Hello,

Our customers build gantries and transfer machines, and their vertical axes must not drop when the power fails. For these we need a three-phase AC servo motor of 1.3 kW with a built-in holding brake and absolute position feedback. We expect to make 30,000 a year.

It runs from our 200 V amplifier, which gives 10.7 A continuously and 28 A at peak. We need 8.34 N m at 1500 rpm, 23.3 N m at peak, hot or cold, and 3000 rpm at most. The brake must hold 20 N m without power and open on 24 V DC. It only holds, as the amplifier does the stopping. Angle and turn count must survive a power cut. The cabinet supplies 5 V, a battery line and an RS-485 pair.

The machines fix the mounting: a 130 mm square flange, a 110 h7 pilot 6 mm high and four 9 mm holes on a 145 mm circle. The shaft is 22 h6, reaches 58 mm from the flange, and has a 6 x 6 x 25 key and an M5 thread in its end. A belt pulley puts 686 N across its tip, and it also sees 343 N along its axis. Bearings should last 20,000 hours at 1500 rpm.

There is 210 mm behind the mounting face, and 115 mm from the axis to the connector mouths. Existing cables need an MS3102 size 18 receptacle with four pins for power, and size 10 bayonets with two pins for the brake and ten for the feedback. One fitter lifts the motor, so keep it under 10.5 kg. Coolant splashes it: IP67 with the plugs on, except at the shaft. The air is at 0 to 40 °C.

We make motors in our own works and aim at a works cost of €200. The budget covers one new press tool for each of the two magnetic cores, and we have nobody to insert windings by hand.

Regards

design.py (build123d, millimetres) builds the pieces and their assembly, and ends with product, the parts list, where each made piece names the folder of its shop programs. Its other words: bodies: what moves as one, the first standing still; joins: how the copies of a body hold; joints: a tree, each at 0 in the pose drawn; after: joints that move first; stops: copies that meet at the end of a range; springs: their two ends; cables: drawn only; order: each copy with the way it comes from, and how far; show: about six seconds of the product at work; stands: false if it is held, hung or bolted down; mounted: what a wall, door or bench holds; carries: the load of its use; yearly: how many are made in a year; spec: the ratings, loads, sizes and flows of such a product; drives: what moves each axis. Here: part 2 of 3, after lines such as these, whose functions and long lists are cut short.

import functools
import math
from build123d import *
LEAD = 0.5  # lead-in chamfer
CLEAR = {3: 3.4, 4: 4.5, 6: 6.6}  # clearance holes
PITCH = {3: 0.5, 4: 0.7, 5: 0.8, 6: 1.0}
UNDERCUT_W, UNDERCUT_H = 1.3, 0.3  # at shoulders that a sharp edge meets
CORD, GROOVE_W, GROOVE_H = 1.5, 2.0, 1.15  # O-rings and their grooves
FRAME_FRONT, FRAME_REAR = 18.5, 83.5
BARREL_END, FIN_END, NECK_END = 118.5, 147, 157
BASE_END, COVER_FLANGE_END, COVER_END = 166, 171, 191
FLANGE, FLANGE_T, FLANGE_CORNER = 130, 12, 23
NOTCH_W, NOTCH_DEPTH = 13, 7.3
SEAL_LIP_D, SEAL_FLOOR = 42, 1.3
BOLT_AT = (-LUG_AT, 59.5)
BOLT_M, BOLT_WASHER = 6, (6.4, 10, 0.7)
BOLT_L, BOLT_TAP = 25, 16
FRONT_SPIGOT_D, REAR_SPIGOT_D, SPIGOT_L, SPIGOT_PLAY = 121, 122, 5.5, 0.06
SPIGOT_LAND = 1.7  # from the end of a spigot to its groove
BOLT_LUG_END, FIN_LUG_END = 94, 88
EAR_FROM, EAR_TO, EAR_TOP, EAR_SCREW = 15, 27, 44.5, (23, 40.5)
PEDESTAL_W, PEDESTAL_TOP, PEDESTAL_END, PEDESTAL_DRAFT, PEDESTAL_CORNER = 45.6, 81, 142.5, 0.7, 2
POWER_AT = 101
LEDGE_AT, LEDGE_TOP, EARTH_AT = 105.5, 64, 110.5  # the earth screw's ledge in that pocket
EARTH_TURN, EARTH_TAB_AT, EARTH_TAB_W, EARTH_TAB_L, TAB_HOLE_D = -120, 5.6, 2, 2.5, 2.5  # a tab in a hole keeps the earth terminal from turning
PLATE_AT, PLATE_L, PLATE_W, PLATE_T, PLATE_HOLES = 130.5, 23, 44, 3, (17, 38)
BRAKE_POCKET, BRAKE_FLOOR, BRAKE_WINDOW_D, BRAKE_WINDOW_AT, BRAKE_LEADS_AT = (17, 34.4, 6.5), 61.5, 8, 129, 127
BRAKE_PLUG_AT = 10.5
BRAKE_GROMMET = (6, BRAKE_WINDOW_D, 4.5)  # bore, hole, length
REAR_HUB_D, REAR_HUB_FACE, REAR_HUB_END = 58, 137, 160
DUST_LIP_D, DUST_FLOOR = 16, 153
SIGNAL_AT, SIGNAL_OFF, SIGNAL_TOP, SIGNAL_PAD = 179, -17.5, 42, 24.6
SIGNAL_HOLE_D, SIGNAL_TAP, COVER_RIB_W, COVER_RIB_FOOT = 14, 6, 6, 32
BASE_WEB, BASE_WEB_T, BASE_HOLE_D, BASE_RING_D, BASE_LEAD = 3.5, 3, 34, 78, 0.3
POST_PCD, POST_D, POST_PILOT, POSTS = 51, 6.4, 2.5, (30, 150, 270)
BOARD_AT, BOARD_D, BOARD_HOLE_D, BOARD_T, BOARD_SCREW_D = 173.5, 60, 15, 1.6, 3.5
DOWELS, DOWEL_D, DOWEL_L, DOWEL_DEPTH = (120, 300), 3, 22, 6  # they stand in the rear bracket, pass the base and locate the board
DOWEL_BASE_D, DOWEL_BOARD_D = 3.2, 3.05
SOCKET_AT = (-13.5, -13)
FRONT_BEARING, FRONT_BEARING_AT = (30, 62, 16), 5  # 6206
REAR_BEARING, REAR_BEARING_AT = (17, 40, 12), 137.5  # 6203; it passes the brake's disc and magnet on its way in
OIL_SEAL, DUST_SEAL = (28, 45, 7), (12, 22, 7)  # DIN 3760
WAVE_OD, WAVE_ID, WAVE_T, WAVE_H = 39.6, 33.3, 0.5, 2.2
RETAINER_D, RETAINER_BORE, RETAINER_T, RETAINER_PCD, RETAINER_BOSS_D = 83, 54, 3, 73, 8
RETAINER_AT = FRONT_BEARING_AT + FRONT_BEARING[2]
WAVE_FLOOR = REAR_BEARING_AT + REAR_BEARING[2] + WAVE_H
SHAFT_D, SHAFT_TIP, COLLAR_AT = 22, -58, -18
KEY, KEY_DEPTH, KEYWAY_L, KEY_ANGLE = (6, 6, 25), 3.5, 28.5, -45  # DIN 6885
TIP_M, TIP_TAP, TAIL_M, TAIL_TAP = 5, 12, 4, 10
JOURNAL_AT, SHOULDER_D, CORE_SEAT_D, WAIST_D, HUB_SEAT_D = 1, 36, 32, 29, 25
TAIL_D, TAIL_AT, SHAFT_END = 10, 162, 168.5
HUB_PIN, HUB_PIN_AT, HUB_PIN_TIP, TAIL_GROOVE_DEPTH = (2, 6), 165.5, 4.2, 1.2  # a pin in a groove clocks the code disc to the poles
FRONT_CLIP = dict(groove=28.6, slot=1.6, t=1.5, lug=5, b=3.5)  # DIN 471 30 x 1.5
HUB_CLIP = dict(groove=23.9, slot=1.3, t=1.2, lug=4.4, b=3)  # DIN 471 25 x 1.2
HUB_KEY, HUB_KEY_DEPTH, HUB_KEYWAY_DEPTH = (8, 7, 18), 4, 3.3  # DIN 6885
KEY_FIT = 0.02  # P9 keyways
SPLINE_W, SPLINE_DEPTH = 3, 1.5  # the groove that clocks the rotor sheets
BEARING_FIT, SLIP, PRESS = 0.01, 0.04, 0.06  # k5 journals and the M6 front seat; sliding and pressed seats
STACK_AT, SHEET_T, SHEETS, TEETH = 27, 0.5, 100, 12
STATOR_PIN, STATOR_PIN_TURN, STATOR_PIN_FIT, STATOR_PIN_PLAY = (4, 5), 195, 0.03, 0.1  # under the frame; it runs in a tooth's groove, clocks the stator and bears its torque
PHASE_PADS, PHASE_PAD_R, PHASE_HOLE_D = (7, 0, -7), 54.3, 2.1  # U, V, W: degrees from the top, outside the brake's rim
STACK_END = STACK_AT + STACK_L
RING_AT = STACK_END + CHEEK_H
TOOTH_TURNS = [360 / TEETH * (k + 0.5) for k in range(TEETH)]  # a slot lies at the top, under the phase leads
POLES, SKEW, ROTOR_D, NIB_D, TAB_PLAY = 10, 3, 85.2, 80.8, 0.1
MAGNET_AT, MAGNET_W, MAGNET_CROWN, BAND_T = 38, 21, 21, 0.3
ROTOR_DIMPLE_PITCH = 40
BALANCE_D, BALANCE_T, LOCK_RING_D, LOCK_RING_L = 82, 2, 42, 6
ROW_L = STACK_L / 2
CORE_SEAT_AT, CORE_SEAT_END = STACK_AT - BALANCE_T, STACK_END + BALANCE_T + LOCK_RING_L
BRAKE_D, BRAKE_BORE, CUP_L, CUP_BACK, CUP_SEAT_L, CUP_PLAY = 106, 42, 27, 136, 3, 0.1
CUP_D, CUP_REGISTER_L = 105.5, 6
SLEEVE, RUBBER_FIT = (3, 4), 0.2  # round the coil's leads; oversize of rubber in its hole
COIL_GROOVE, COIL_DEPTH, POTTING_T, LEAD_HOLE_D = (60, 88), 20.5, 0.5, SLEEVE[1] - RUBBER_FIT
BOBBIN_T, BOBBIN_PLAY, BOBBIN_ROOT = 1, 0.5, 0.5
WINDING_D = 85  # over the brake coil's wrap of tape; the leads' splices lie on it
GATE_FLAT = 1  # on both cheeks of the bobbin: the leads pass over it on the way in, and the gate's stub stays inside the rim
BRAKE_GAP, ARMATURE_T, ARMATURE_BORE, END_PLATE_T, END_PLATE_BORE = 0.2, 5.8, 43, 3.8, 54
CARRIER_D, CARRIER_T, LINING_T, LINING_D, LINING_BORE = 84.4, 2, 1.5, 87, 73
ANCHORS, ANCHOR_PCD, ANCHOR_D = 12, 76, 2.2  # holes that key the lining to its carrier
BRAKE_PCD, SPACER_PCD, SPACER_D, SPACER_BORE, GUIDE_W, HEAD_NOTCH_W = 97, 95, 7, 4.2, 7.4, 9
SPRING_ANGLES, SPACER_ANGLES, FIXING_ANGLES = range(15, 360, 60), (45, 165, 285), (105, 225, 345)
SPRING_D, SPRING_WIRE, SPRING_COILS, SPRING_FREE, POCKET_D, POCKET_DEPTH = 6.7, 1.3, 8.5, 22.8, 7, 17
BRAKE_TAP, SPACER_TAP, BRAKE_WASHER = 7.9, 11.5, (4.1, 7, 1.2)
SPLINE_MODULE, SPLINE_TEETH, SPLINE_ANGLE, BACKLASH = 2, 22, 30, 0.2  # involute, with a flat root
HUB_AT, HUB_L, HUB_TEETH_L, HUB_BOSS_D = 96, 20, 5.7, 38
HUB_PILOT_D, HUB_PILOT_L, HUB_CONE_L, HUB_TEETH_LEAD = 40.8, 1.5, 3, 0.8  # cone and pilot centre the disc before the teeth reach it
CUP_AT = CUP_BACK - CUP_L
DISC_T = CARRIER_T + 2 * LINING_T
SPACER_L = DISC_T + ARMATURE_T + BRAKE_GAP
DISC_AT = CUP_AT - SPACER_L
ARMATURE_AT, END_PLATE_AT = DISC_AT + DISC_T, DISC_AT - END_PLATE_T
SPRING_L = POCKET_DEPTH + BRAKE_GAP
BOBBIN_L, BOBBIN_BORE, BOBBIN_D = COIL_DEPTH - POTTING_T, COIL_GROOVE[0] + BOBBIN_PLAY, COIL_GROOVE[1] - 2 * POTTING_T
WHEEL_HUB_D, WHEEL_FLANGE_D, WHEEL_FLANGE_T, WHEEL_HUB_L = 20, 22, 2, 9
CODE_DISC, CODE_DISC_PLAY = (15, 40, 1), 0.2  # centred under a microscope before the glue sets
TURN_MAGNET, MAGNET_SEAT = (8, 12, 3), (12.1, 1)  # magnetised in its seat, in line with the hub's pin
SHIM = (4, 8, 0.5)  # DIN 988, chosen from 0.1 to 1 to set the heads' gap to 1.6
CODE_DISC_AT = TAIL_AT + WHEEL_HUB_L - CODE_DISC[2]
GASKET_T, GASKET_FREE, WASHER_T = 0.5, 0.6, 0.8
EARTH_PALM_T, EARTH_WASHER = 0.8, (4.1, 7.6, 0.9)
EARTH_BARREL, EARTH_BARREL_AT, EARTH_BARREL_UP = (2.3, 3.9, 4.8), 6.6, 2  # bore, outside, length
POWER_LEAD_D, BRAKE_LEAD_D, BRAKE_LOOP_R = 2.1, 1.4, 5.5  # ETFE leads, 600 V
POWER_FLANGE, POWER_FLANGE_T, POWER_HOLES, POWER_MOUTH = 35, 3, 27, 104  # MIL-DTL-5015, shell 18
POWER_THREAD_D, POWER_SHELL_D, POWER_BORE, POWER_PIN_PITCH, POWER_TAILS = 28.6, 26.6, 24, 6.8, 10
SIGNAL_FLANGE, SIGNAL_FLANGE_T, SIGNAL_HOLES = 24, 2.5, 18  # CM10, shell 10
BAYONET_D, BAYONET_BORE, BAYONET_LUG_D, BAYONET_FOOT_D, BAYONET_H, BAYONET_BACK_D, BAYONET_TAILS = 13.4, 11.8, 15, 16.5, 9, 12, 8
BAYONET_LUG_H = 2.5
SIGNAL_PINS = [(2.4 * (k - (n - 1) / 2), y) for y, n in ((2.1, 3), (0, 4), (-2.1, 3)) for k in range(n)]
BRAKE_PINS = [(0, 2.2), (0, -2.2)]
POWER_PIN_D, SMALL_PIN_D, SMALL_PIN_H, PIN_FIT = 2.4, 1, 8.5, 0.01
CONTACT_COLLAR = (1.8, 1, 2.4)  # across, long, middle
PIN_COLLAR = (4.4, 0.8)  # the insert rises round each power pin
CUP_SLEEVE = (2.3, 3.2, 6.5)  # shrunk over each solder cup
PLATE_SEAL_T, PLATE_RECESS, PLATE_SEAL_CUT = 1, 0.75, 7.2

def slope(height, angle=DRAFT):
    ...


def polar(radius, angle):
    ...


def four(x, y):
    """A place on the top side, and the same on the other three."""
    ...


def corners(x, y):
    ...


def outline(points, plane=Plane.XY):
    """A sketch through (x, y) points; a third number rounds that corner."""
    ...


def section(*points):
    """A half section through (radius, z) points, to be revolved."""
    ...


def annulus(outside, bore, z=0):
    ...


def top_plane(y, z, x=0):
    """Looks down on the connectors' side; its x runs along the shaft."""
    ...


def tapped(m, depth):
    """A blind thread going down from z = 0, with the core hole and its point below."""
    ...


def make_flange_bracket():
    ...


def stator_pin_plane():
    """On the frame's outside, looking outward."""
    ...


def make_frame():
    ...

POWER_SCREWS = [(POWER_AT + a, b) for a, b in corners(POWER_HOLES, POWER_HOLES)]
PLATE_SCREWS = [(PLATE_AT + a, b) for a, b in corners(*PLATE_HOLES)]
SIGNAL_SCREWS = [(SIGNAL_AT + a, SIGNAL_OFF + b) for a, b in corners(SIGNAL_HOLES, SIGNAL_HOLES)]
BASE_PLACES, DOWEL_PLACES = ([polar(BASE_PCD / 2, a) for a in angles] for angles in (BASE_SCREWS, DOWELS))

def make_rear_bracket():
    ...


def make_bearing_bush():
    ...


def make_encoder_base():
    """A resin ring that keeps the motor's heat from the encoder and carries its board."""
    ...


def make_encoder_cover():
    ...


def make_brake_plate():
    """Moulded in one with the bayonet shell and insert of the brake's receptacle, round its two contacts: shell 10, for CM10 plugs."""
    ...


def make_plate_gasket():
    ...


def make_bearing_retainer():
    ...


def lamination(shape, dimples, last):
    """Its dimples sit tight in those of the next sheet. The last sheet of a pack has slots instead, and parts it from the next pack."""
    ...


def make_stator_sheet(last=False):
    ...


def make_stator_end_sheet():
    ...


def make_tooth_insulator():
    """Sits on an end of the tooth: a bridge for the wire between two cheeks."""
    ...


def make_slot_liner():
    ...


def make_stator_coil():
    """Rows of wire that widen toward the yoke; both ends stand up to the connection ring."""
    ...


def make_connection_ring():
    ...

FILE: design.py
# ================================================================ Rotor
def shaft_profile():
    """From the tip to the tail, without the grooves."""
    collar, journal, rear, track = OIL_SEAL[0] / 2, (FRONT_BEARING[0] + BEARING_FIT) / 2, (REAR_BEARING[0] + BEARING_FIT) / 2, DUST_SEAL[0] / 2
    nose, shoulder, core, waist, hub, tail = SHAFT_D / 2, SHOULDER_D / 2, CORE_SEAT_D / 2, WAIST_D / 2, HUB_SEAT_D / 2, TAIL_D / 2
    rear_end = REAR_BEARING_AT + REAR_BEARING[2] + 1
    return [(nose - 1, SHAFT_TIP), (nose, SHAFT_TIP + 1), (nose, COLLAR_AT), (collar - 0.8, COLLAR_AT), (collar, COLLAR_AT + 1.5), (collar, JOURNAL_AT),
            (journal - LEAD, JOURNAL_AT), (journal, JOURNAL_AT + LEAD), (journal, RETAINER_AT), (shoulder, RETAINER_AT), (shoulder, CORE_SEAT_AT), (core, CORE_SEAT_AT),
            (core, CORE_SEAT_END), (waist, CORE_SEAT_END + 3), (waist, HUB_AT), (hub, HUB_AT), (hub, REAR_BEARING_AT - 1), (hub - 1, REAR_BEARING_AT),
            (rear, REAR_BEARING_AT), (rear, rear_end - 1), (rear - LEAD, rear_end), (track, rear_end), (track, TAIL_AT - 2.5), (tail, TAIL_AT),
            (tail, SHAFT_END - LEAD), (tail - LEAD, SHAFT_END)]


# start, width, root diameter: two circlips, and undercuts at the ground shoulders
GROOVES = [(FRONT_BEARING_AT - FRONT_CLIP["slot"], FRONT_CLIP["slot"], FRONT_CLIP["groove"]), (HUB_AT + HUB_L, HUB_CLIP["slot"], HUB_CLIP["groove"]),
           *[(z, UNDERCUT_W, d - 2 * UNDERCUT_H) for z, d in ((RETAINER_AT - UNDERCUT_W, FRONT_BEARING[0]), (CORE_SEAT_AT, CORE_SEAT_D), (HUB_AT, HUB_SEAT_D), (REAR_BEARING_AT, REAR_BEARING[0]))]]
# width, length, middle along the shaft, floor: output key, rotor sheets, brake hub, encoder hub
KEYWAYS = [(KEY[0] - KEY_FIT, KEYWAY_L + KEY[0], SHAFT_TIP + (KEYWAY_L - KEY[0]) / 2, SHAFT_D / 2 - KEY_DEPTH),
           (SPLINE_W, HUB_AT - CORE_SEAT_AT - 5, (CORE_SEAT_AT + HUB_AT) / 2 - 2.2, CORE_SEAT_D / 2 - SPLINE_DEPTH),
           (HUB_KEY[0] - KEY_FIT, HUB_KEY[2], HUB_AT + HUB_L / 2, HUB_SEAT_D / 2 - HUB_KEY_DEPTH),
           (HUB_PIN[0] + KEY_FIT, 2 * (SHAFT_END - HUB_PIN_AT + HUB_PIN[0]), SHAFT_END, TAIL_D / 2 - TAIL_GROOVE_DEPTH)]


def make_shaft():
    with BuildPart() as part:
        revolve(section((0, SHAFT_TIP), *shaft_profile(), (0, SHAFT_END)), Axis.Z)
        for z, wide, root in GROOVES:
            extrude(annulus(SHOULDER_D, root, z), wide, mode=Mode.SUBTRACT)
        for wide, long, middle, floor in KEYWAYS:
            with BuildSketch(top_plane(floor, middle)):
                SlotOverall(long, wide)
            extrude(amount=SHOULDER_D, mode=Mode.SUBTRACT)
        with Locations(Location((0, 0, SHAFT_TIP), (180, 0, 0))):
            add(tapped(TIP_M, TIP_TAP), mode=Mode.SUBTRACT)
        with Locations((0, 0, SHAFT_END)):
            add(tapped(TAIL_M, TAIL_TAP), mode=Mode.SUBTRACT)
        for m, z, way in ((TIP_M, SHAFT_TIP, 1), (TAIL_M, SHAFT_END, -1)):  # 60 degree centres
            r = centre_d(m) / 2
            revolve(section((0, z), (r, z), (0, z + way * slope(r, 60))), Axis.Z, mode=Mode.SUBTRACT)
    return part.part


def centre_d(m):
    return m + 1.5


def keyed_bore():
    """A bore for the core's seat with a tab for its groove."""
    with BuildSketch() as bore:
        Circle((CORE_SEAT_D + SLIP) / 2)
        with Locations((0, CORE_SEAT_D / 2 - SPLINE_DEPTH + 2 * TAB_PLAY)):
            RectangleRounded(SPLINE_W - TAB_PLAY, SPLINE_W, 0.3, align=(Align.CENTER, Align.MIN), mode=Mode.SUBTRACT)
    return bore.sketch


def rotor_sheet_outline():
    """Ten flats between nibs, half the skew off the tab: turned over, a pack makes the second row."""
    with BuildSketch() as sheet:
        Circle(NIB_D / 2)
        with PolarLocations(MAGNET_AT, POLES, 90 + SKEW / 2):
            Rectangle(MAGNET_W, MAGNET_W + TAB_PLAY, align=(Align.MIN, Align.CENTER), mode=Mode.SUBTRACT)
    return sheet.sketch


ROTOR_DIMPLES = corners(ROTOR_DIMPLE_PITCH, ROTOR_DIMPLE_PITCH)


def make_rotor_sheet(last=False):
    with BuildPart() as part:
        add(lamination(rotor_sheet_outline(), ROTOR_DIMPLES, last))
        extrude(keyed_bore(), SHEET_T, dir=(0, 0, 1), mode=Mode.SUBTRACT)
    return part.part


def make_rotor_end_sheet():
    """The two packs meet with their pierced ends, which tell one side from the other."""
    return make_rotor_sheet(last=True)


def make_magnet():
    """Bread-loaf section: the thin edges soften the cogging."""
    with BuildPart() as part:
        with BuildSketch():
            with Locations((0, ROTOR_D / 2 - MAGNET_CROWN)):
                Circle(MAGNET_CROWN)
            with Locations((0, MAGNET_AT)):
                Rectangle(MAGNET_W, MAGNET_W, align=(Align.CENTER, Align.MIN), mode=Mode.INTERSECT)
        extrude(amount=ROW_L)
    return part.part


def make_magnet_band():
    with BuildSketch() as crowns:
        RegularPolygon(ROTOR_D / 2 - MAGNET_CROWN, POLES, rotation=90)
    with BuildPart() as part:
        with BuildSketch():
            offset(crowns.sketch, MAGNET_CROWN + BAND_T)
            offset(crowns.sketch, MAGNET_CROWN, mode=Mode.SUBTRACT)
        extrude(amount=ROW_L)
    return part.part


def make_balance_disc():
    with BuildPart() as part:
        extrude(annulus(BALANCE_D, CORE_SEAT_D + TAB_PLAY), BALANCE_T)
    return part.part


def make_lock_ring():
    with BuildPart() as part:
        extrude(annulus(LOCK_RING_D, CORE_SEAT_D - PRESS), LOCK_RING_L)
        chamfer(part.edges().filter_by(GeomType.CIRCLE), LEAD)
    return part.part


# ================================================================ Brake
def make_field_cup():
    """z = 0 is the pole face."""
    with BuildPart() as part:
        extrude(annulus(CUP_D, BRAKE_BORE), CUP_L)
        extrude(annulus(BRAKE_D - CUP_PLAY, BRAKE_BORE, CUP_L), -CUP_REGISTER_L)
        chamfer(part.edges().filter_by(GeomType.CIRCLE).group_by(Axis.Z)[-1], LEAD)
        extrude(annulus(*COIL_GROOVE[::-1]), COIL_DEPTH, mode=Mode.SUBTRACT)
        with BuildSketch():
            with Locations(*[polar(BRAKE_PCD / 2, a) for a in SPRING_ANGLES]):
                Circle(POCKET_D / 2)
        extrude(amount=POCKET_DEPTH, mode=Mode.SUBTRACT)
        with Locations(*[polar(BRAKE_PCD / 2, a) for a in FIXING_ANGLES]):
            Hole(CLEAR[4] / 2)
        with Locations(*[Location(polar(SPACER_PCD / 2, a), (180, 0, 0)) for a in SPACER_ANGLES]):
            add(tapped(4, SPACER_TAP), mode=Mode.SUBTRACT)
        with BuildSketch(top_plane(BRAKE_D / 2, BRAKE_LEADS_AT - CUP_AT)):
            Circle(LEAD_HOLE_D / 2)
        extrude(amount=(COIL_GROOVE[1] - BRAKE_D) / 2 - 1, mode=Mode.SUBTRACT)
    return part.part


def make_brake_coil(outside=WINDING_D):
    """z = 0 is the bobbin's front face."""
    with BuildPart() as part:
        extrude(annulus(outside, BOBBIN_BORE + 2 * BOBBIN_T, BOBBIN_T), BOBBIN_L - 2 * BOBBIN_T)
        fillet(part.edges().filter_by(GeomType.CIRCLE).sort_by(SortBy.RADIUS)[:2], BOBBIN_ROOT)
    return part.part


def make_brake_bobbin():
    """Keeps the winding off the floor and the inner wall of its groove."""
    bore, rim, mouth = BOBBIN_BORE / 2, BOBBIN_D / 2, BOBBIN_ROOT + BOBBIN_T
    with BuildPart() as part:
        revolve(section((bore, 0, mouth), (rim, 0), (rim, BOBBIN_L), (bore, BOBBIN_L, mouth), (bore - slope(BOBBIN_L / 2, 0.6), BOBBIN_L / 2)), Axis.Z)
        add(make_brake_coil(BOBBIN_D), mode=Mode.SUBTRACT)
        split(bisect_by=Plane.XZ.offset(GATE_FLAT - rim), keep=Keep.TOP)
    return part.part


def make_brake_potting():
    """Fills the groove round bobbin and coil, to just under the pole face, which is z = 0."""
    with BuildPart() as part:
        extrude(annulus(*COIL_GROOVE[::-1], POTTING_T / 2), COIL_DEPTH - POTTING_T / 2)
        extrude(annulus(BOBBIN_D, COIL_GROOVE[0], POTTING_T), BOBBIN_L, mode=Mode.SUBTRACT)  # the resin also seeps into the bobbin's play and over its flats
        extrude(annulus(BOBBIN_D, WINDING_D, POTTING_T + BOBBIN_T), BOBBIN_L - 2 * BOBBIN_T)
    return part.part


def make_brake_spring():
    with BuildPart() as part:
        extrude(annulus(SPRING_D, SPRING_D - 2 * SPRING_WIRE), SPRING_L)
    return part.part


def notched_disc(notches):
    """The brake's round with open notches: (angles, pitch circle, width)."""
    with BuildSketch() as disc:
        Circle(BRAKE_D / 2 - LEAD)
        for angles, pcd, wide in notches:
            with PolarLocations(pcd / 2 + wide, len(angles), angles[0]):
                SlotCenterToCenter(2 * wide, wide, mode=Mode.SUBTRACT)
        fillet([v for v in disc.vertices() if math.hypot(v.X, v.Y) > BRAKE_D / 2 - 2 * LEAD and abs(v.Y) > 0.01], 1.5)
    return disc.sketch


HEAD_NOTCHES, GUIDE_NOTCHES = (FIXING_ANGLES, BRAKE_PCD - 1, HEAD_NOTCH_W), (SPACER_ANGLES, SPACER_PCD, GUIDE_W)


def make_armature():
    with BuildPart() as part:
        extrude(notched_disc([HEAD_NOTCHES, GUIDE_NOTCHES]), ARMATURE_T, dir=(0, 0, 1))
        Hole(ARMATURE_BORE / 2)
    return part.part


def make_end_plate():
    with BuildPart() as part:
        extrude(notched_disc([HEAD_NOTCHES]), END_PLATE_T, dir=(0, 0, 1))
        Hole(END_PLATE_BORE / 2)
        with Locations(*[Location(polar(SPACER_PCD / 2, a), (180, 0, 0)) for a in SPACER_ANGLES]):
            CounterSinkHole(CLEAR[4] / 2, 2.24 * 4 / 2, counter_sink_angle=90)  # ISO 10642
    return part.part


def make_brake_spacer():
    with BuildPart() as part:
        extrude(annulus(SPACER_D, SPACER_BORE), SPACER_L)
    return part.part


def spline(root, tip, thicker):
    """Involute teeth between two diameters, in modules off the pitch circle."""
    pitch = SPLINE_MODULE * SPLINE_TEETH / 2
    base = pitch * math.cos(math.radians(SPLINE_ANGLE))
    involute = lambda r: math.degrees(math.tan(math.acos(base / r)) - math.acos(base / r))
    half = lambda r: 90 / SPLINE_TEETH + math.degrees(thicker / 2 / pitch) + involute(pitch) - involute(r)
    low, high, step = pitch + root * SPLINE_MODULE / 2, pitch + tip * SPLINE_MODULE / 2, 360 / SPLINE_TEETH
    with BuildSketch() as teeth:
        with BuildLine():
            for a in (90 + k * step for k in range(SPLINE_TEETH)):
                ThreePointArc(*[polar(r, a - half(r)) for r in (low, pitch, high)])
                ThreePointArc(polar(high, a - half(high)), polar(high, a), polar(high, a + half(high)))
                ThreePointArc(*[polar(r, a + half(r)) for r in (high, pitch, low)])
                ThreePointArc(polar(low, a + half(low)), polar(low, a + step / 2), polar(low, a + step - half(low)))
        make_face()
    return teeth.sketch


def carrier_bore():
    return spline(-1, 1.4, BACKLASH)


def make_disc_carrier():
    with BuildPart() as part:
        Cylinder(CARRIER_D / 2, CARRIER_T, align=(Align.CENTER, Align.CENTER, Align.MIN))
        extrude(carrier_bore(), CARRIER_T, dir=(0, 0, 1), mode=Mode.SUBTRACT)
        with PolarLocations(ANCHOR_PCD / 2, ANCHORS):
            Hole(ANCHOR_D / 2)
    return part.part


def make_lining(stock=0):
    """Both friction faces in one, pressed round the carrier's rim and through its holes."""
    with BuildPart() as part:
        extrude(annulus(LINING_D, LINING_BORE, -LINING_T - stock), DISC_T + 2 * stock)
        add(make_disc_carrier(), mode=Mode.SUBTRACT)
    return part.part


def hub_teeth():
    return spline(-1.5, 1, 0)


def hub_bore(less=0):
    with BuildSketch() as bore:
        Circle((HUB_SEAT_D + SLIP / 2 - less) / 2)
        RectangleRounded(HUB_KEY[0], HUB_SEAT_D / 2 + HUB_KEYWAY_DEPTH, 0.25, align=(Align.CENTER, Align.MIN))
    return bore.sketch


def hub_lead_in():
    """From the rear: boss, cone, pilot, and the bevel that takes the teeth into the disc."""
    tip, pilot, boss, start = SPLINE_MODULE * (SPLINE_TEETH + 1) / 2, HUB_PILOT_D / 2, HUB_BOSS_D / 2, HUB_TEETH_L + HUB_TEETH_LEAD
    return [(boss - LEAD, HUB_L), (boss, HUB_L - LEAD), (boss, start + HUB_PILOT_L + HUB_CONE_L), (pilot, start + HUB_PILOT_L), (pilot, start), (tip, HUB_TEETH_L)]


def make_brake_hub():
    *lead_in, (tip, end) = hub_lead_in()
    with BuildPart() as part:
        extrude(hub_teeth(), HUB_L, dir=(0, 0, 1))
        revolve(section(*lead_in, (tip, end), (tip + 1, end), (tip + 1, HUB_L)), Axis.Z, mode=Mode.SUBTRACT)
        extrude(hub_bore(), HUB_L, dir=(0, 0, 1), mode=Mode.SUBTRACT)
    return part.part


# ================================================================ Encoder
def wheel_hub_profile():
    """The outside from the front to the rear, and the bore from its mouth to its floor."""
    body, flange, spigot, seat = WHEEL_HUB_D / 2, WHEEL_FLANGE_D / 2, (CODE_DISC[0] - CODE_DISC_PLAY) / 2, WHEEL_HUB_L - CODE_DISC[2]
    bore, deep = (TAIL_D + SLIP / 2) / 2, SHAFT_END + SHIM[2] - TAIL_AT
    return ([(body, 0), (body, seat - WHEEL_FLANGE_T), (flange, seat - WHEEL_FLANGE_T), (flange, seat), (spigot, seat), (spigot, WHEEL_HUB_L + MAGNET_SEAT[1])],
            [(bore + LEAD, 0), (bore, LEAD), (bore, deep), (CLEAR[TAIL_M] / 2, deep)])


def make_encoder_hub():
    outside, bore = wheel_hub_profile()
    with BuildPart() as part:
        revolve(section(*outside, (CLEAR[TAIL_M] / 2, outside[-1][1]), *bore[::-1]), Axis.Z)
        with Locations((0, 0, outside[-1][1])):
            Hole(MAGNET_SEAT[0] / 2, MAGNET_SEAT[1])
        with BuildSketch(top_plane(0, HUB_PIN_AT - TAIL_AT)):
            Circle((HUB_PIN[0] - PIN_FIT) / 2)
        extrude(amount=WHEEL_HUB_D, mode=Mode.SUBTRACT)
    return part.part


def make_encoder_board():
    with BuildPart() as part:
        extrude(annulus(BOARD_D, BOARD_HOLE_D), BOARD_T)
        with Locations(*[polar(POST_PCD / 2, a) for a in POSTS]):
            Hole(BOARD_SCREW_D / 2)
        with Locations(*DOWEL_PLACES):
            Hole(DOWEL_BOARD_D / 2)
    return part.part


# ================================================================ Bought parts
def make_ring(bore, outside, thick):
    with BuildPart() as part:
        extrude(annulus(outside, bore), thick)
    return part.part


def make_dowel(d, long):
    with BuildPart() as part:
        Cylinder(d / 2, long, align=(Align.CENTER, Align.CENTER, Align.MIN))
        chamfer(part.edges().filter_by(GeomType.CIRCLE), 0.1 * d)
    return part.part


def make_bearing_inner(bore, outside, wide):
    """With its balls."""
    with BuildPart() as part:
        extrude(annulus(bore + 0.32 * (outside - bore), bore), wide)
        chamfer(part.edges().filter_by(GeomType.CIRCLE).sort_by(SortBy.RADIUS)[:2], 0.6)
        with Locations((0, 0, wide / 2)), PolarLocations((outside + bore) / 4, 9, 10):
            Sphere(0.15 * (outside - bore))
    return part.part


def make_bearing_outer(bore, outside, wide):
    """With its seals, which stand back from the faces."""
    r, ring, seal = outside / 2, outside / 2 - 0.13 * (outside - bore), bore / 2 + 0.16 * (outside - bore) + 0.1
    end = [(r, 0.6), (r - 0.6, 0), (ring, 0), (ring, 0.3), (seal, 0.3), (seal, 1.3), (ring, 1.3)]
    with BuildPart() as part:
        revolve(section(*end, *[(x, wide - z) for x, z in end[::-1]]), Axis.Z)
        with Locations((0, 0, wide / 2)):  # the raceway
            Torus((outside + bore) / 4, 0.15 * (outside - bore) + 0.03, mode=Mode.SUBTRACT)
    return part.part

def make_lip_seal(shaft, outside, wide):
    r, h = shaft / 2, (outside - shaft) / 2
    ring = [(0.93, 0), (1, 0.1), (1, 0.9), (0.93, 1), (0.76, 1), (0.72, 0.95), (0.72, 0.28)]
    lip = [(0.3, 0.28), (0.25, 0.42), (0.3, 0.56), (0.3, 0.76), (0.36, 0.8), (0.36, 0.88), (0.3, 0.95), (0.23, 0.95), (0, 0.72), (0.205, 0.28), (0.22, 0)]
    with BuildPart() as part:
        revolve(section(*[(r + a * h, b * wide) for a, b in ring], *[(r + a * wide, b * wide) for a, b in lip]), Axis.Z)
    return part.part


def make_o_ring(bore):
    with BuildPart() as part:
        Torus((bore + CORD) / 2, CORD / 2)
    return part.part


def make_wave_washer():
    wave = (WAVE_H - WAVE_T) / 2
    rims = [Edge.make_spline([(*polar(d / 2, a), wave + polar(wave, 3 * a)[0]) for a in range(0, 360, 10)], periodic=True) for d in (WAVE_ID, WAVE_OD)]
    with BuildPart() as part:
        extrude(Face.make_surface_from_curves(*rims), WAVE_T, dir=(0, 0, 1))
    return part.part


def make_circlip(groove, slot, t, lug, b):
    inner, gap, wide, hole = groove / 2, 4.2, 4, 2
    across = (gap + wide) / 2
    with BuildPart() as part:
        with BuildSketch():
            with Locations((0, 0.2 * b)):
                Circle(inner + 0.8 * b)
            with Locations((-across, -0.6 * inner), (across, -0.6 * inner)):
                Rectangle(wide, inner + lug, align=(Align.CENTER, Align.MAX))
            add(annulus(groove + 2 * lug, groove), mode=Mode.INTERSECT)
            Rectangle(gap, inner + 2 * lug, align=(Align.CENTER, Align.MAX), mode=Mode.SUBTRACT)
            with Locations(*[(x, -math.sqrt((inner + lug - hole) ** 2 - across**2)) for x in (-across, across)]):
                Circle(hole / 2, mode=Mode.SUBTRACT)
        extrude(amount=t)
    return part.part


def make_key(wide, high, long, round_ends=False):
    with BuildPart() as part:
        with BuildSketch():
            SlotOverall(long, wide) if round_ends else Rectangle(long, wide)
        extrude(amount=high)
        chamfer(part.edges().group_by(Axis.Z)[0] + part.edges().group_by(Axis.Z)[-1], 0.3)
    return part.part


def shank(m, long, top=0):
    return [(m / 2, top), (m / 2, 0.6 * PITCH.get(m, 1) - long), (m / 2 - 0.6 * PITCH.get(m, 1), -long), (0, -long)]


def make_cap_screw(m, long, head, key, knurls=0):
    with BuildPart() as part:
        revolve(section((0, m), (0.45 * head, m), (head / 2, 0.9 * m), (head / 2, 0), *shank(m, long)), Axis.Z)
        with BuildSketch(Plane.XY.offset(m)):
            RegularPolygon(key / 2, 6, major_radius=False)
        extrude(amount=-0.55 * m, mode=Mode.SUBTRACT)
        if knurls:
            with BuildSketch(Plane.XY.offset(m)):
                with PolarLocations(head / 2, knurls, 180 / knurls):
                    RegularPolygon(0.02 * head, 4)
            extrude(amount=-0.85 * m, mode=Mode.SUBTRACT)
    return part.part


def make_sunk_screw(m, long, key):
    with BuildPart() as part:
        revolve(section((0, 0), (1.12 * m, 0), *shank(m, long, -0.62 * m)), Axis.Z)
        with BuildSketch():
            RegularPolygon(key / 2, 6, major_radius=False)
        extrude(amount=-0.4 * m, mode=Mode.SUBTRACT)
    return part.part


def make_pan_screw(m, long, head, high, pointed=False):
    tip = [(m / 2, 0), (m / 2, 0.8 * m - long), (0.3, -long), (0, -long)] if pointed else shank(m, long)
    with BuildPart() as part:
        revolve(section((0, high), (head / 2, high, 0.6 * high), (head / 2, 0), *tip), Axis.Z)
        for plane in (Plane.XZ, Plane.YZ):  # cross recess
            extrude(outline([(-0.3 * head, high), (0.3 * head, high), (0.08 * head, 0.3 * high), (-0.08 * head, 0.3 * high)], plane), 0.07 * head, both=True, mode=Mode.SUBTRACT)
    return part.part


def make_grommet(bore, hole, long):
    inner, seat, collar = bore / 2, (hole + RUBBER_FIT) / 2, hole / 2 + LEAD
    with BuildPart() as part:
        revolve(section((inner, -long), (seat, -long), (seat, 0), (collar, 0), (collar, 1), (inner, 1)), Axis.Z)
    return part.part


def make_earth_terminal():
    """A ring with its crimp barrel, and a tab that is bent down."""
    ring, neck, (bore, barrel, long) = 8, 4, EARTH_BARREL
    with BuildPart() as part:
        with BuildSketch():
            Circle(ring / 2)
            Rectangle(EARTH_BARREL_AT + long / 2, neck, align=(Align.MIN, Align.CENTER))
            with PolarLocations(0, 1, 90 - EARTH_TURN):
                Rectangle(EARTH_TAB_AT + EARTH_PALM_T / 2, EARTH_TAB_W, align=(Align.MIN, Align.CENTER))
            Circle(4.3 / 2, mode=Mode.SUBTRACT)
        extrude(amount=EARTH_PALM_T)
        with PolarLocations(EARTH_TAB_AT, 1, 90 - EARTH_TURN):
            Box(EARTH_PALM_T, EARTH_TAB_W, EARTH_TAB_L, align=(Align.CENTER, Align.CENTER, Align.MAX))
        with BuildSketch(Plane.YZ.offset(EARTH_BARREL_AT)):
            with Locations((0, EARTH_BARREL_UP)):
                Circle(barrel / 2)
                Circle(bore / 2, mode=Mode.SUBTRACT)
        extrude(amount=long)
    return part.part


POWER_PINS = corners(POWER_PIN_PITCH, POWER_PIN_PITCH)
PIN_A, PIN_B, PIN_D, PIN_C = POWER_PINS  # MIL-DTL-5015 insert 18-10: on the mating face A to D run clockwise from the key


def square_flange(side, holes, bore=0):
    with BuildSketch() as flange:
        RectangleRounded(side, side, (side - holes) / 2 - 0.5)
        with Locations(*corners(holes, holes)):
            Circle(1.6, mode=Mode.SUBTRACT)
        if bore:
            Circle(bore / 2, mode=Mode.SUBTRACT)
    return flange.sketch


def make_flange_gasket(side, holes, bore):
    with BuildPart() as part:
        extrude(square_flange(side, holes, bore), GASKET_FREE)
    return part.part


def make_power_receptacle():
    """Shell and insert; z = 0 is the underside of the flange."""
    high, face = POWER_MOUTH - PEDESTAL_TOP - GASKET_T, POWER_FLANGE_T + 2
    shell, thread, bore = POWER_SHELL_D / 2, POWER_THREAD_D / 2, POWER_BORE / 2
    with BuildPart() as part:
        extrude(square_flange(POWER_FLANGE, POWER_HOLES), POWER_FLANGE_T)
        revolve(section((0, -POWER_TAILS / 2), (bore - 1, -POWER_TAILS / 2), (bore - 1, 0), (thread + 0.2, 0), (thread + 0.2, face), (shell, face + 1), (shell, face + 2), (thread, face + 3),
                        (thread, high - 2.5), (shell, high - 1.5), (shell, high), (bore, high), (bore, face), (bore - 1.5, face), (bore - 1.5, face + 1), (0, face + 1)), Axis.Z)
        with Locations((0, -bore, face)):  # the key
            Box(1.8, 2.4, high - face - 2, align=(Align.CENTER, Align.CENTER, Align.MIN))
        with Locations(*[(x, y, face + 1) for x, y in POWER_PINS]):
            Cone(PIN_COLLAR[0] / 2, PIN_COLLAR[0] / 2 - LEAD, PIN_COLLAR[1], align=(Align.CENTER, Align.CENTER, Align.MIN))
        with Locations(*POWER_PINS):
            Hole((POWER_PIN_D - PIN_FIT) / 2)
    return part.part


def bayonet(base, back):
    """A size 10 bayonet shell on z = base, with its insert, which begins at z = back."""
    top = base + BAYONET_H
    tail = [(BAYONET_BACK_D / 2, back), (BAYONET_BACK_D / 2, base)] if back < base else []
    with BuildPart() as part:
        revolve(section((0, back), *tail, (BAYONET_FOOT_D / 2, base), (BAYONET_FOOT_D / 2, base + 1.5), (BAYONET_D / 2, base + 2.5), (BAYONET_D / 2, top),
                        (BAYONET_BORE / 2, top), (BAYONET_BORE / 2 - slope(BAYONET_H), base + 1), (0, base + 1)), Axis.Z)
        for start, arc in ((145, 65), (280, 60), (25, 65)):  # the three lugs
            revolve(Rot(0, 0, start) * section((BAYONET_D / 2 - 0.3, top), (BAYONET_LUG_D / 2, top), (BAYONET_LUG_D / 2, top - BAYONET_LUG_H), (BAYONET_D / 2 - 0.3, top - BAYONET_LUG_H)), Axis.Z, arc)
    return part.part


def make_signal_receptacle():
    with BuildPart() as part:
        extrude(square_flange(SIGNAL_FLANGE, SIGNAL_HOLES, BAYONET_BACK_D - 1), SIGNAL_FLANGE_T)
        add(bayonet(SIGNAL_FLANGE_T, -BAYONET_TAILS / 2))
        with Locations(*SIGNAL_PINS):
            Hole((SMALL_PIN_D - PIN_FIT) / 2)
    return part.part


def make_contact(d, high, tail):
    """A round-nosed pin with its solder cup below."""
    with BuildPart() as part:
        revolve(section((0, high), (d / 2, high, 0.45 * d), (d / 2, -tail), (0.35 * d, -tail), (0.35 * d, d - tail), (0, d - tail)), Axis.Z)
    return part.part


def make_brake_contact():
    """Its collar is moulded into the plate."""
    d, long, z = CONTACT_COLLAR
    with BuildPart() as part:
        add(make_contact(SMALL_PIN_D, SMALL_PIN_H, BAYONET_TAILS))
        with Locations((0, 0, z)):
            Cylinder(d / 2, long)
    return part.part


SOCKET, PLUG = (18, 5, 6.6), (14.6, 3.3, 6.8)  # JST PH, 7 ways, surface-mounted: no tails stand over the code disc
SOCKET_FLOOR = 1.8


def make_board_socket():
    with BuildPart() as part:
        Box(*SOCKET, align=(Align.CENTER, Align.CENTER, Align.MIN))
        with Locations((0, 0, SOCKET_FLOOR)):
            add(make_board_plug(PRESS), mode=Mode.SUBTRACT)
    return part.part


def make_board_plug(less=0):
    with BuildPart() as part:
        Box(PLUG[0] - less, *PLUG[1:], align=(Align.CENTER, Align.CENTER, Align.MIN))
        with Locations((0, -PLUG[1] / 2)):  # its key
            Box(PLUG[0] / 2, SOCKET[1] - PLUG[1], PLUG[2], align=(Align.CENTER, Align.CENTER, Align.MIN))
    return part.part


# ================================================================ Assembly: the motor lies on a side of its flange, shaft toward -x
AXIS_Z = FLANGE / 2
MOTOR = Location(Plane((0, 0, AXIS_Z), x_dir=(0, 1, 0), z_dir=(1, 0, 0)))
ROTOR = MOTOR * Rot(0, 0, KEY_ANGLE)
OVER = Rot(0, 180, 0)
POLE_TURNS = [360 / POLES * k for k in range(POLES)]
STACK_MIDDLE = STACK_AT + ROW_L
POWER_BASE, SIGNAL_BASE = PEDESTAL_TOP + GASKET_T, SIGNAL_TOP + GASKET_T
BOARD_TOP = BOARD_AT + BOARD_T
EARTH_SEAT, GASKET_SQUEEZE = LEDGE_TOP + EARTH_PALM_T, (GASKET_FREE - GASKET_T) / 2


def fixed(z=0, x=0, y=0, turn=0):
    return MOTOR * Pos(x, y, z) * Rot(0, 0, turn)


def turning(z=0, turn=0):
    return ROTOR * Pos(0, 0, z) * Rot(0, 0, turn)


def on_top(y, z, x=0):
    return MOTOR * top_plane(y, z, x).location


def point(x, y, z):
    return [z, x, AXIS_Z + y]


if __name__ == "__main__":
    stator_sheet, rotor_sheet, insulator, liner, coil = make_stator_sheet(), make_rotor_sheet(), make_tooth_insulator(), make_slot_liner(), make_stator_coil()
    stator_end_sheet, rotor_end_sheet, dowel = make_stator_end_sheet(), make_rotor_end_sheet(), make_dowel(DOWEL_D, DOWEL_L)
    brake_washer, cup_sleeve, brake_pin = make_ring(*BRAKE_WASHER), make_ring(*CUP_SLEEVE), make_brake_contact()
    magnet, band, balance_disc, spring, spacer = make_magnet(), make_magnet_band(), make_balance_disc(), make_brake_spring(), make_brake_spacer()
    bolt, brake_screw, plate_screw, retainer_screw = make_cap_screw(BOLT_M, BOLT_L, 10, 5, 36), make_cap_screw(4, 35, 7, 3), make_sunk_screw(4, 25, 2.5), make_sunk_screw(3, 10, 2)
    top_screw, signal_screw, cover_screw, board_screw = *(make_pan_screw(3, long, 5.6, 2.4) for long in (10, 8, 20)), make_pan_screw(2.9, 9.5, 5.5, 2.4, True)
    washer, bolt_washer, base_ring = make_ring(3.1, 6.2, WASHER_T), make_ring(*BOLT_WASHER), make_o_ring(BASE_RING_D)
    bolt_seats = [fixed(z, x, y) * side for z, side in ((NOTCH_DEPTH, OVER), (BOLT_LUG_END, Pos())) for x, y in four(*BOLT_AT)]
    power_pin, small_pin = make_contact(POWER_PIN_D, 18.5, POWER_TAILS), make_contact(SMALL_PIN_D, SMALL_PIN_H, BAYONET_TAILS)
    top_seats = [(POWER_BASE + POWER_FLANGE_T, z, x) for z, x in POWER_SCREWS] + [(PEDESTAL_TOP + PLATE_T, z, x) for z, x in PLATE_SCREWS]
    packs = [turning(STACK_AT), turning(STACK_END) * OVER]
    ring_inset = SPIGOT_L - SPIGOT_LAND - GROOVE_W / 2
    assembly = Compound(children=[
        fixed() * make_flange_bracket(),  # Flange bracket-1
        fixed() * make_frame(),  # Frame-1
        fixed() * make_rear_bracket(),  # Rear bracket-1
        fixed(NECK_END) * make_encoder_base(),  # Encoder base-1
        fixed() * make_encoder_cover(),  # Encoder cover-1
        *[seat * bolt_washer for seat in bolt_seats],  # Safety washer
        *[seat * Pos(0, 0, BOLT_WASHER[2]) * bolt for seat in bolt_seats],  # Frame screw
        fixed(FRAME_FRONT + ring_inset) * make_o_ring(FRONT_SPIGOT_D - 2 * GROOVE_H),  # Front O-ring-1
        fixed(FRAME_REAR - ring_inset) * make_o_ring(REAR_SPIGOT_D - 2 * GROOVE_H),  # Rear O-ring-1
        *[fixed(z) * base_ring for z in (NECK_END + GROOVE_H / 2, BASE_END - GROOVE_H / 2)],  # Encoder O-ring
        *[fixed(COVER_FLANGE_END + WASHER_T, x, y) * cover_screw for x, y in four(*EAR_SCREW)],  # Cover screw
        *[fixed(COVER_FLANGE_END, x, y) * washer for x, y in four(*EAR_SCREW)],  # Spring washer
        # bearings and seals
        fixed(FRONT_BEARING_AT) * make_bearing_outer(*FRONT_BEARING),  # Front bearing outer-1
        turning(FRONT_BEARING_AT) * make_bearing_inner(*FRONT_BEARING),  # Front bearing inner-1
        fixed(REAR_BEARING_AT) * make_bearing_outer(*REAR_BEARING),  # Rear bearing outer-1
        turning(REAR_BEARING_AT) * make_bearing_inner(*REAR_BEARING),  # Rear bearing inner-1
        fixed(REAR_HUB_FACE) * make_bearing_bush(),  # Bearing bush-1
        fixed(WAVE_FLOOR - WAVE_H) * make_wave_washer(),  # Wave washer-1
        fixed(RETAINER_AT) * make_bearing_retainer(),  # Bearing retainer-1
        *[fixed(RETAINER_AT + RETAINER_T, *polar(RETAINER_PCD / 2, a)) * retainer_screw for a in range(45, 360, 90)],  # Retainer screw
        fixed(SEAL_FLOOR) * OVER * make_lip_seal(*OIL_SEAL),  # Oil seal-1
        fixed(DUST_FLOOR + DUST_SEAL[2]) * OVER * make_lip_seal(*DUST_SEAL),  # Dust seal-1
        # stator
        *[fixed(STACK_AT + k * SHEET_T, turn=a) * stator_sheet for a in TOOTH_TURNS for k in range(SHEETS - 1)],  # Stator sheet
        *[fixed(STACK_END - SHEET_T, turn=a) * stator_end_sheet for a in TOOTH_TURNS],  # Stator end sheet
        MOTOR * stator_pin_plane().location * OVER * make_dowel(*STATOR_PIN),  # Stator pin-1
        *[fixed(STACK_MIDDLE, turn=a) * side * liner for a in TOOTH_TURNS for side in (Pos(), OVER)],  # Slot liner
        *[fixed(z, turn=a) * side * insulator for a in TOOTH_TURNS for z, side in ((STACK_AT, OVER), (STACK_END, Pos()))],  # Tooth insulator
        *[fixed(STACK_MIDDLE, turn=a) * coil for a in TOOTH_TURNS],  # Stator coil
        fixed(RING_AT) * make_connection_ring(),  # Connection ring-1
        # rotor
        turning() * make_shaft(),  # Shaft-1
        ROTOR * top_plane(KEYWAYS[0][3], SHAFT_TIP + KEY[2] / 2).location * make_key(*KEY),  # Output key-1
        turning(FRONT_BEARING_AT - FRONT_CLIP["t"]) * make_circlip(**FRONT_CLIP),  # Bearing circlip-1
        *[pack * Pos(0, 0, k * SHEET_T) * rotor_sheet for pack in packs for k in range(SHEETS // 2 - 1)],  # Rotor sheet
        *[pack * Pos(0, 0, ROW_L - SHEET_T) * rotor_end_sheet for pack in packs],  # Rotor end sheet
        *[turning(z, a + skew) * magnet for z, skew in ((STACK_AT, SKEW / 2), (STACK_MIDDLE, -SKEW / 2)) for a in POLE_TURNS],  # Magnet
        *[turning(z, skew) * band for z, skew in ((STACK_AT, SKEW / 2), (STACK_MIDDLE, -SKEW / 2))],  # Magnet band
        *[turning(z) * balance_disc for z in (CORE_SEAT_AT, STACK_END)],  # Balance disc
        turning(STACK_END + BALANCE_T) * make_lock_ring(),  # Lock ring-1
        # brake
        ROTOR * top_plane(KEYWAYS[2][3], KEYWAYS[2][2]).location * make_key(*HUB_KEY, True),  # Hub key-1
        turning(HUB_AT) * make_brake_hub(),  # Brake hub-1
        turning(HUB_AT + HUB_L) * make_circlip(**HUB_CLIP),  # Hub circlip-1
        turning(DISC_AT + LINING_T) * make_disc_carrier(),  # Disc carrier-1
        turning(DISC_AT + LINING_T) * make_lining(),  # Lining-1
        fixed(CUP_AT) * make_field_cup(),  # Field cup-1
        fixed(CUP_AT + POTTING_T) * make_brake_bobbin(),  # Brake bobbin-1
        fixed(CUP_AT + POTTING_T) * make_brake_coil(),  # Brake coil-1
        fixed(CUP_AT) * make_brake_potting(),  # Brake potting-1
        on_top(COIL_GROOVE[1] / 2, BRAKE_LEADS_AT) * make_ring(*SLEEVE, (BRAKE_D - COIL_GROOVE[1]) / 2),  # Lead sleeve-1
        *[fixed(CUP_AT - BRAKE_GAP, *polar(BRAKE_PCD / 2, a)) * spring for a in SPRING_ANGLES],  # Brake spring
        fixed(ARMATURE_AT) * make_armature(),  # Armature-1
        fixed(END_PLATE_AT) * make_end_plate(),  # End plate-1
        *[fixed(DISC_AT, *polar(SPACER_PCD / 2, a)) * spacer for a in SPACER_ANGLES],  # Brake spacer
        *[fixed(END_PLATE_AT, *polar(SPACER_PCD / 2, a)) * OVER * plate_screw for a in SPACER_ANGLES],  # End plate screw
        *[fixed(CUP_AT, *polar(BRAKE_PCD / 2, a)) * OVER * brake_washer for a in FIXING_ANGLES],  # Brake washer
        *[fixed(CUP_AT - BRAKE_WASHER[2], *polar(BRAKE_PCD / 2, a)) * OVER * brake_screw for a in FIXING_ANGLES],  # Brake screw
        # encoder
        *[fixed(REAR_HUB_END - DOWEL_DEPTH, x, y) * dowel for x, y in DOWEL_PLACES],  # Encoder dowel
        *[fixed(NECK_END + BASE_WEB + BASE_WEB_T, x, y) * signal_screw for x, y in BASE_PLACES],  # Base screw
        turning(SHAFT_END) * make_ring(*SHIM),  # Encoder shim-1
        turning(TAIL_AT) * make_encoder_hub(),  # Encoder hub-1
        ROTOR * top_plane(HUB_PIN_TIP, HUB_PIN_AT).location * make_dowel(*HUB_PIN),  # Hub pin-1
        turning(CODE_DISC_AT) * make_ring(*CODE_DISC),  # Code disc-1
        turning(TAIL_AT + WHEEL_HUB_L) * make_ring(*TURN_MAGNET),  # Turn magnet-1
        turning(TAIL_AT + WHEEL_HUB_L) * make_cap_screw(TAIL_M, 10, 7, 3),  # Encoder screw-1
        fixed(BOARD_AT) * make_encoder_board(),  # Encoder board-1
        *[fixed(BOARD_TOP, *polar(POST_PCD / 2, a)) * board_screw for a in POSTS],  # Board screw
        fixed(BOARD_TOP, *SOCKET_AT) * make_board_socket(),  # Board socket-1
        fixed(BOARD_TOP + SOCKET_FLOOR, *SOCKET_AT) * make_board_plug(),  # Board plug-1
        # receptacles
        on_top(PEDESTAL_TOP - GASKET_SQUEEZE, POWER_AT) * make_flange_gasket(POWER_FLANGE, POWER_HOLES, POWER_BORE + 2),  # Power gasket-1
        on_top(POWER_BASE, POWER_AT) * make_power_receptacle(),  # Power receptacle-1
        *[on_top(POWER_BASE, POWER_AT + a, b) * power_pin for a, b in POWER_PINS],  # Power contact
        *[on_top(POWER_BASE - POWER_TAILS / 2 - CUP_SLEEVE[2], POWER_AT + a, b) * cup_sleeve for a, b in POWER_PINS],  # Cup sleeve
        on_top(LEDGE_TOP, EARTH_AT) * Rot(0, 0, EARTH_TURN) * make_earth_terminal(),  # Earth terminal-1
        on_top(EARTH_SEAT, EARTH_AT) * make_ring(*EARTH_WASHER),  # Earth washer-1
        on_top(EARTH_SEAT + EARTH_WASHER[2], EARTH_AT) * make_pan_screw(4, 8, 8, 3.1),  # Earth screw-1
        on_top(BRAKE_FLOOR, BRAKE_WINDOW_AT) * make_grommet(*BRAKE_GROMMET),  # Brake grommet-1
        on_top(PEDESTAL_TOP + (PLATE_RECESS - PLATE_SEAL_T) / 2, PLATE_AT) * make_plate_gasket(),  # Plate gasket-1
        on_top(PEDESTAL_TOP, PLATE_AT) * make_brake_plate(),  # Brake plate-1
        *[on_top(PEDESTAL_TOP, PLATE_AT + a, BRAKE_PLUG_AT + b) * brake_pin for a, b in BRAKE_PINS],  # Brake contact
        *[on_top(*seat) * washer for seat in top_seats],  # Spring washer
        *[on_top(*seat) * Pos(0, 0, WASHER_T) * Rot(0, 0, 30) * top_screw for seat in top_seats],  # Pedestal screw
        on_top(SIGNAL_TOP - GASKET_SQUEEZE, SIGNAL_AT, SIGNAL_OFF) * make_flange_gasket(SIGNAL_FLANGE, SIGNAL_HOLES, SIGNAL_HOLE_D),  # Signal gasket-1
        on_top(SIGNAL_BASE, SIGNAL_AT, SIGNAL_OFF) * make_signal_receptacle(),  # Signal receptacle-1
        *[on_top(SIGNAL_BASE, SIGNAL_AT + a, SIGNAL_OFF + b) * small_pin for a, b in SIGNAL_PINS],  # Signal contact
        *[on_top(SIGNAL_BASE + SIGNAL_FLANGE_T, z, x) * signal_screw for z, x in SIGNAL_SCREWS],  # Signal screw
    ])


def copies(name, first, last=None):
    """Name-1 to Name-first, or Name-first to Name-last."""
    return [f"{name}-{k}" for k in (range(first, last + 1) if last else range(1, first + 1))]


def made(folder, material, finish, **more):
    return {"folder": folder, "material": material, "finish": finish, **more}


def bought(name, material, finish, grams, **more):
    return {"bought": name, "material": material, "finish": finish, "grams": grams, **more}


def put(names, way=None, travel=None, **more):
    return {"put": [names] if isinstance(names, str) else names, **({"from": way, "travel": travel} if way else {}), **more}


def group(name, *steps):
    return {"group": name, "steps": list(steps)}


def lead(d, colour, *way):
    """A wire through (x, y, z, direction) in the housings' coordinates."""
    return {"d": d, "finish": colour, "through": [["stator", point(x, y, z), [dz, dx, dy]] for x, y, z, (dx, dy, dz) in way]}


FRONT, REAR, TOP, UP = [-1, 0, 0], [1, 0, 0], [0, 0, 1], (0, 1, 0)
STACKS = [[*copies("Stator sheet", k * (SHEETS - 1) + 1, (k + 1) * (SHEETS - 1)), f"Stator end sheet-{k + 1}"] for k in range(TEETH)]
PACKS = [[*copies("Rotor sheet", k * (SHEETS // 2 - 1) + 1, (k + 1) * (SHEETS // 2 - 1)), f"Rotor end sheet-{k + 1}"] for k in range(2)]
ROTOR_SHEETS, SPRINGS, SPACERS = PACKS[0] + PACKS[1], copies("Brake spring", len(SPRING_ANGLES)), copies("Brake spacer", 3)
ROWS = [copies("Magnet", k * POLES + 1, (k + 1) * POLES) for k in range(2)]
BLACK, ELECTRICAL = "#141516 paint", "electrical steel M400-50A"
POWER_SOCKET = "sealed receptacle CE05-2A18-10P (MS3102 shell 18), 4 pins, 250 V 23 A, IP67"
SIGNAL_SOCKET = "sealed flanged receptacle for CM10 plugs, 10 pins, 200 V 3 A, IP67"
LOCKED = [("Retainer screw", 4, "Flange bracket-1"), ("End plate screw", 3, "Field cup-1"), ("Base screw", 3, "Rear bracket-1"), ("Encoder screw", 1, "Shaft-1"), ("Signal screw", 4, "Encoder cover-1")]
CUPS, RING_TOP, PLUG_TOP = POWER_BASE - POWER_TAILS, RING_AT + BOARD_T, BOARD_TOP + SOCKET_FLOOR + PLUG[2]


def segment_steps(k):
    """One tooth: it leaves the die as a pack, and is lined, capped and wound; the liners' flaps are then folded shut."""
    side = [0, *polar(1, TOOTH_TURNS[k])]
    return group(f"segment {k + 1}", put(STACKS[k][0]), *[put(sheet, REAR, 2) for sheet in STACKS[k][1:]],
                 put(f"Slot liner-{2 * k + 1}", side, 12), put(f"Slot liner-{2 * k + 2}", [-v for v in side], 12),
                 put(f"Tooth insulator-{2 * k + 1}", FRONT, 5), put(f"Tooth insulator-{2 * k + 2}", REAR, 5), put(f"Stator coil-{k + 1}", in_place="wound"))


def segment_joins(k):
    """The pack is interlocked, and laser-welded to the next while the twelve are clamped on a mandrel; the wound ring is varnished and baked."""
    stack, middle = STACKS[k], SHEETS // 2
    return ([[a, b, "crimp"] for a, b in zip(stack, stack[1:])] + [[stack[middle], STACKS[k - 1][middle], "weld"], [stack[middle], "Frame-1", "glue"], [f"Stator coil-{k + 1}", "Connection ring-1", "solder"]]
            + [join for n, sheet in ((2 * k + 1, stack[0]), (2 * k + 2, stack[-1])) for join in
               ([f"Tooth insulator-{n}", sheet, "glue"], [f"Stator coil-{k + 1}", f"Tooth insulator-{n}", "tie"], [f"Slot liner-{n}", f"Stator coil-{k + 1}", "glue"])])


def power_lead(colour, start, way, pin, leave, *poles, arrive):
    """A 2 mm2 lead that coils once round the pocket, so that the receptacle lifts clear for soldering: a Bezier curve from its terminal to its cup."""
    start, cup = Vector(start), Vector(pin[1], CUPS, POWER_AT + pin[0])
    curve = Edge.make_bezier(start, start + leave * Vector(way), *poles, cup - arrive * Vector(UP), cup)
    return lead(POWER_LEAD_D, f"{colour} rubber", *[(*(curve @ t), tuple(curve % t)) for t in (k / 20 for k in range(21))])


def phase_pad(k):
    return (*polar(PHASE_PAD_R, 90 + PHASE_PADS[k]), RING_TOP), (0, 0, 1)


def earth_barrel():
    z, x = polar(1, EARTH_TURN)
    reach = EARTH_BARREL_AT + EARTH_BARREL[2]
    return (reach * x, LEDGE_TOP + EARTH_BARREL_UP, EARTH_AT + reach * z), (x, 0, z)


def brake_lead(x, pin):
    """Up through sleeve and grommet, and round a loop that lets the plate lift clear for soldering."""
    r, cup, end, step = BRAKE_LOOP_R + x, PEDESTAL_TOP - BAYONET_TAILS, BRAKE_PLUG_AT + pin[1], (PLATE_AT - BRAKE_LEADS_AT) / 3
    return lead(BRAKE_LEAD_D, "blue rubber", (x, WINDING_D / 2, BRAKE_LEADS_AT, UP), (x, cup, BRAKE_LEADS_AT, UP), (-BRAKE_LOOP_R, cup + r, BRAKE_LEADS_AT + step, (-1, 0, 0.15)),
                (-BRAKE_LOOP_R - r, cup, PLATE_AT - step, (0, -1, 0.15)), (-BRAKE_LOOP_R, cup - r, PLATE_AT, (1, 0, 0)), (end - r, cup - r, PLATE_AT, (1, 0, 0)), (end, cup, PLATE_AT, UP))


def signal_lead(k, pin, colour):
    """From the plug to its contact, in a bow that lets the cover come off."""
    x, bow = SOCKET_AT[0] + 2 * (k - 3), PLUG_TOP + 3.5
    return lead(0.9, f"{colour} rubber", (x, SOCKET_AT[1], PLUG_TOP, (0, 0, 1)), (x + 2.8, SOCKET_AT[1] + 2.1, bow, (0.8, 0.6, 0)), (10 + k, 8, bow - 3, UP),
                (-4, 18 + k, SIGNAL_AT + 2, (-1, 0.2, 0)), (SIGNAL_OFF + pin[1], SIGNAL_BASE - BAYONET_TAILS, SIGNAL_AT + pin[0], UP))


product = {
    "name": "AC servo motor 1.3 kW with holding brake",
    "yearly": 30000,
    "pieces": {
        # both brackets are gravity die castings, as flange and pedestal are too thick for a pressure die
        "Flange bracket": made("flange_bracket", "aluminium A356", BLACK),  # pilot and mounting face are masked, and stay bright
        "Frame": made("frame", "aluminium 6063-T6", BLACK),
        "Rear bracket": made("rear_bracket", "aluminium A356", BLACK),
        "Encoder base": made("encoder_base", "bakelite", "#141516 plastic"),
        "Encoder cover": made("encoder_cover", "aluminium A380", BLACK),
        "Brake plate": made("brake_plate", "PBT-GF30 V0", "#303234 plastic"),
        "Plate gasket": made("plate_gasket", "rubber NBR", "black rubber"),
        "Bearing retainer": made("bearing_retainer", "structural steel S355", "zinc steel"),
        "Stator sheet": made("stator_sheet", ELECTRICAL, "grey steel"),
        "Stator end sheet": made("stator_end_sheet", ELECTRICAL, "grey steel"),
        "Slot liner": made("slot_liner", "card", "#efe9d8 plastic", flexible=True),  # calendered aramid insulating paper, class H
        "Tooth insulator": made("tooth_insulator", "PPS-GF40", "#d8c9a3 plastic"),
        "Connection ring": made("connection_ring", "FR4", "green"),
        "Shaft": made("shaft", "steel C45", "bright steel"),
        "Rotor sheet": made("rotor_sheet", ELECTRICAL, "grey steel"),
        "Rotor end sheet": made("rotor_end_sheet", ELECTRICAL, "grey steel"),
        "Bearing bush": made("bearing_bush", "alloy steel 42CrMo4", "bright steel"),
        "Brake bobbin": made("brake_bobbin", "PA6-GF30 V0", "black plastic"),
        "Balance disc": made("balance_disc", "brass C260", "brass"),
        "Lock ring": made("lock_ring", "alloy steel 42CrMo4", "bright steel"),
        "Field cup": made("field_cup", "mild steel S235", "zinc steel"),
        "Armature": made("armature", "mild steel S235", "blackened steel"),
        "End plate": made("end_plate", "mild steel S235", "blackened steel"),
        "Brake spacer": made("brake_spacer", "free-cutting steel 11SMnPb30", "bright steel"),

        "Brake spring": made("brake_spring", "spring steel", "bright steel"),  # oil-tempered silicon-chrome wire, which keeps its force when hot
        "Brake hub": made("brake_hub", "sintered steel", "grey steel"),
        "Disc carrier": made("disc_carrier", "steel DC01", "grey steel"),
        "Lining": made("lining", "bakelite", "#7a4a32 plastic"),  # a phenolic friction compound for holding brakes: static friction 0.45, and 0.40 at least from 0 to 130 C
        "Encoder hub": made("encoder_hub", "aluminium 6061-T6", "aluminium"),
        "Encoder board": made("encoder_board", "FR4", "green"),
        "Stator coil": bought("enamelled copper winding wire 1.2 mm, class F, 28 turns", "copper", "copper", 45),
        "Brake coil": bought("enamelled copper winding wire 0.355 mm, class F, 1220 turns, 49 ohm, 24 V 11.8 W", "copper", "copper", 250),
        "Brake potting": bought("epoxy potting resin, class F", "epoxy resin", "#2a4fa8 plastic", 13),
        "Lead sleeve": bought("silicone insulating sleeve 3 x 4, 9 long, as a bush", "silicone", "black rubber", 0.06),
        "Cup sleeve": bought("heat-shrink sleeve 4.8 / 2.4, 6.5 long, 600 V, class F", "silicone", "black rubber", 0.03),
        "Brake grommet": bought("silicone sleeve grommet, 6 mm bore for an 8 mm hole", "silicone", "black rubber", 0.17),
        "Magnet": bought("neodymium arc magnet N42UH 21 x 4.6 x 25", "neodymium", "nickel", 14.5),
        "Magnet band": bought("aramid banding tape 25 x 0.3 with epoxy", "aramid tape", "#c9a83c plastic", 2.7),
        "Code disc": bought("reflective glass encoder disc 40 x 15 x 1, absolute", "glass", "chrome", 2.7),
        "Turn magnet": bought("ring magnet 12 x 8 x 3, magnetised across, neodymium", "neodymium", "nickel", 1.4),
        "Front bearing outer": bought("ball bearing 6206-2RS, 30 x 62 x 16", "bearing steel", "bright steel", 105),
        "Front bearing inner": bought("ball bearing 6206-2RS, 30 x 62 x 16", "bearing steel", "bright steel", 95),
        "Rear bearing outer": bought("ball bearing 6203-2RS, 17 x 40 x 12", "bearing steel", "bright steel", 36),
        "Rear bearing inner": bought("ball bearing 6203-2RS, 17 x 40 x 12", "bearing steel", "bright steel", 29),
        "Wave washer": bought("wave spring washer for bearing 6203, 39.6 x 33.3 x 0.5, 90 N", "spring steel", "bright steel", 1.4, flexible=True),
        "Bearing circlip": bought("shaft circlip DIN 471 30 x 1.5, groove 28.6 x 1.6", "spring steel", "blackened spring steel", 3.2, flexible=True),
        "Hub circlip": bought("shaft circlip DIN 471 25 x 1.2, groove 23.9 x 1.3", "spring steel", "blackened spring steel", 1.8, flexible=True),
        "Output key": bought("square-ended parallel key DIN6885 B 6 x 6 x 25, steel C45", "steel C45", "bright steel", 7),
        "Hub key": bought("parallel key DIN6885 A 8 x 7 x 18, steel C45", "steel C45", "bright steel", 7),
        "Oil seal": bought("rotary shaft seal 28 x 45 x 7, type A, fkm", "rubber", "black rubber", 13),
        "Dust seal": bought("rotary shaft seal 12 x 22 x 7, type A, fkm", "rubber", "black rubber", 4.1),
        "Stator pin": bought("dowel pin DIN 7, 4 m6 x 5", "steel C45", "blackened steel", 0.5),
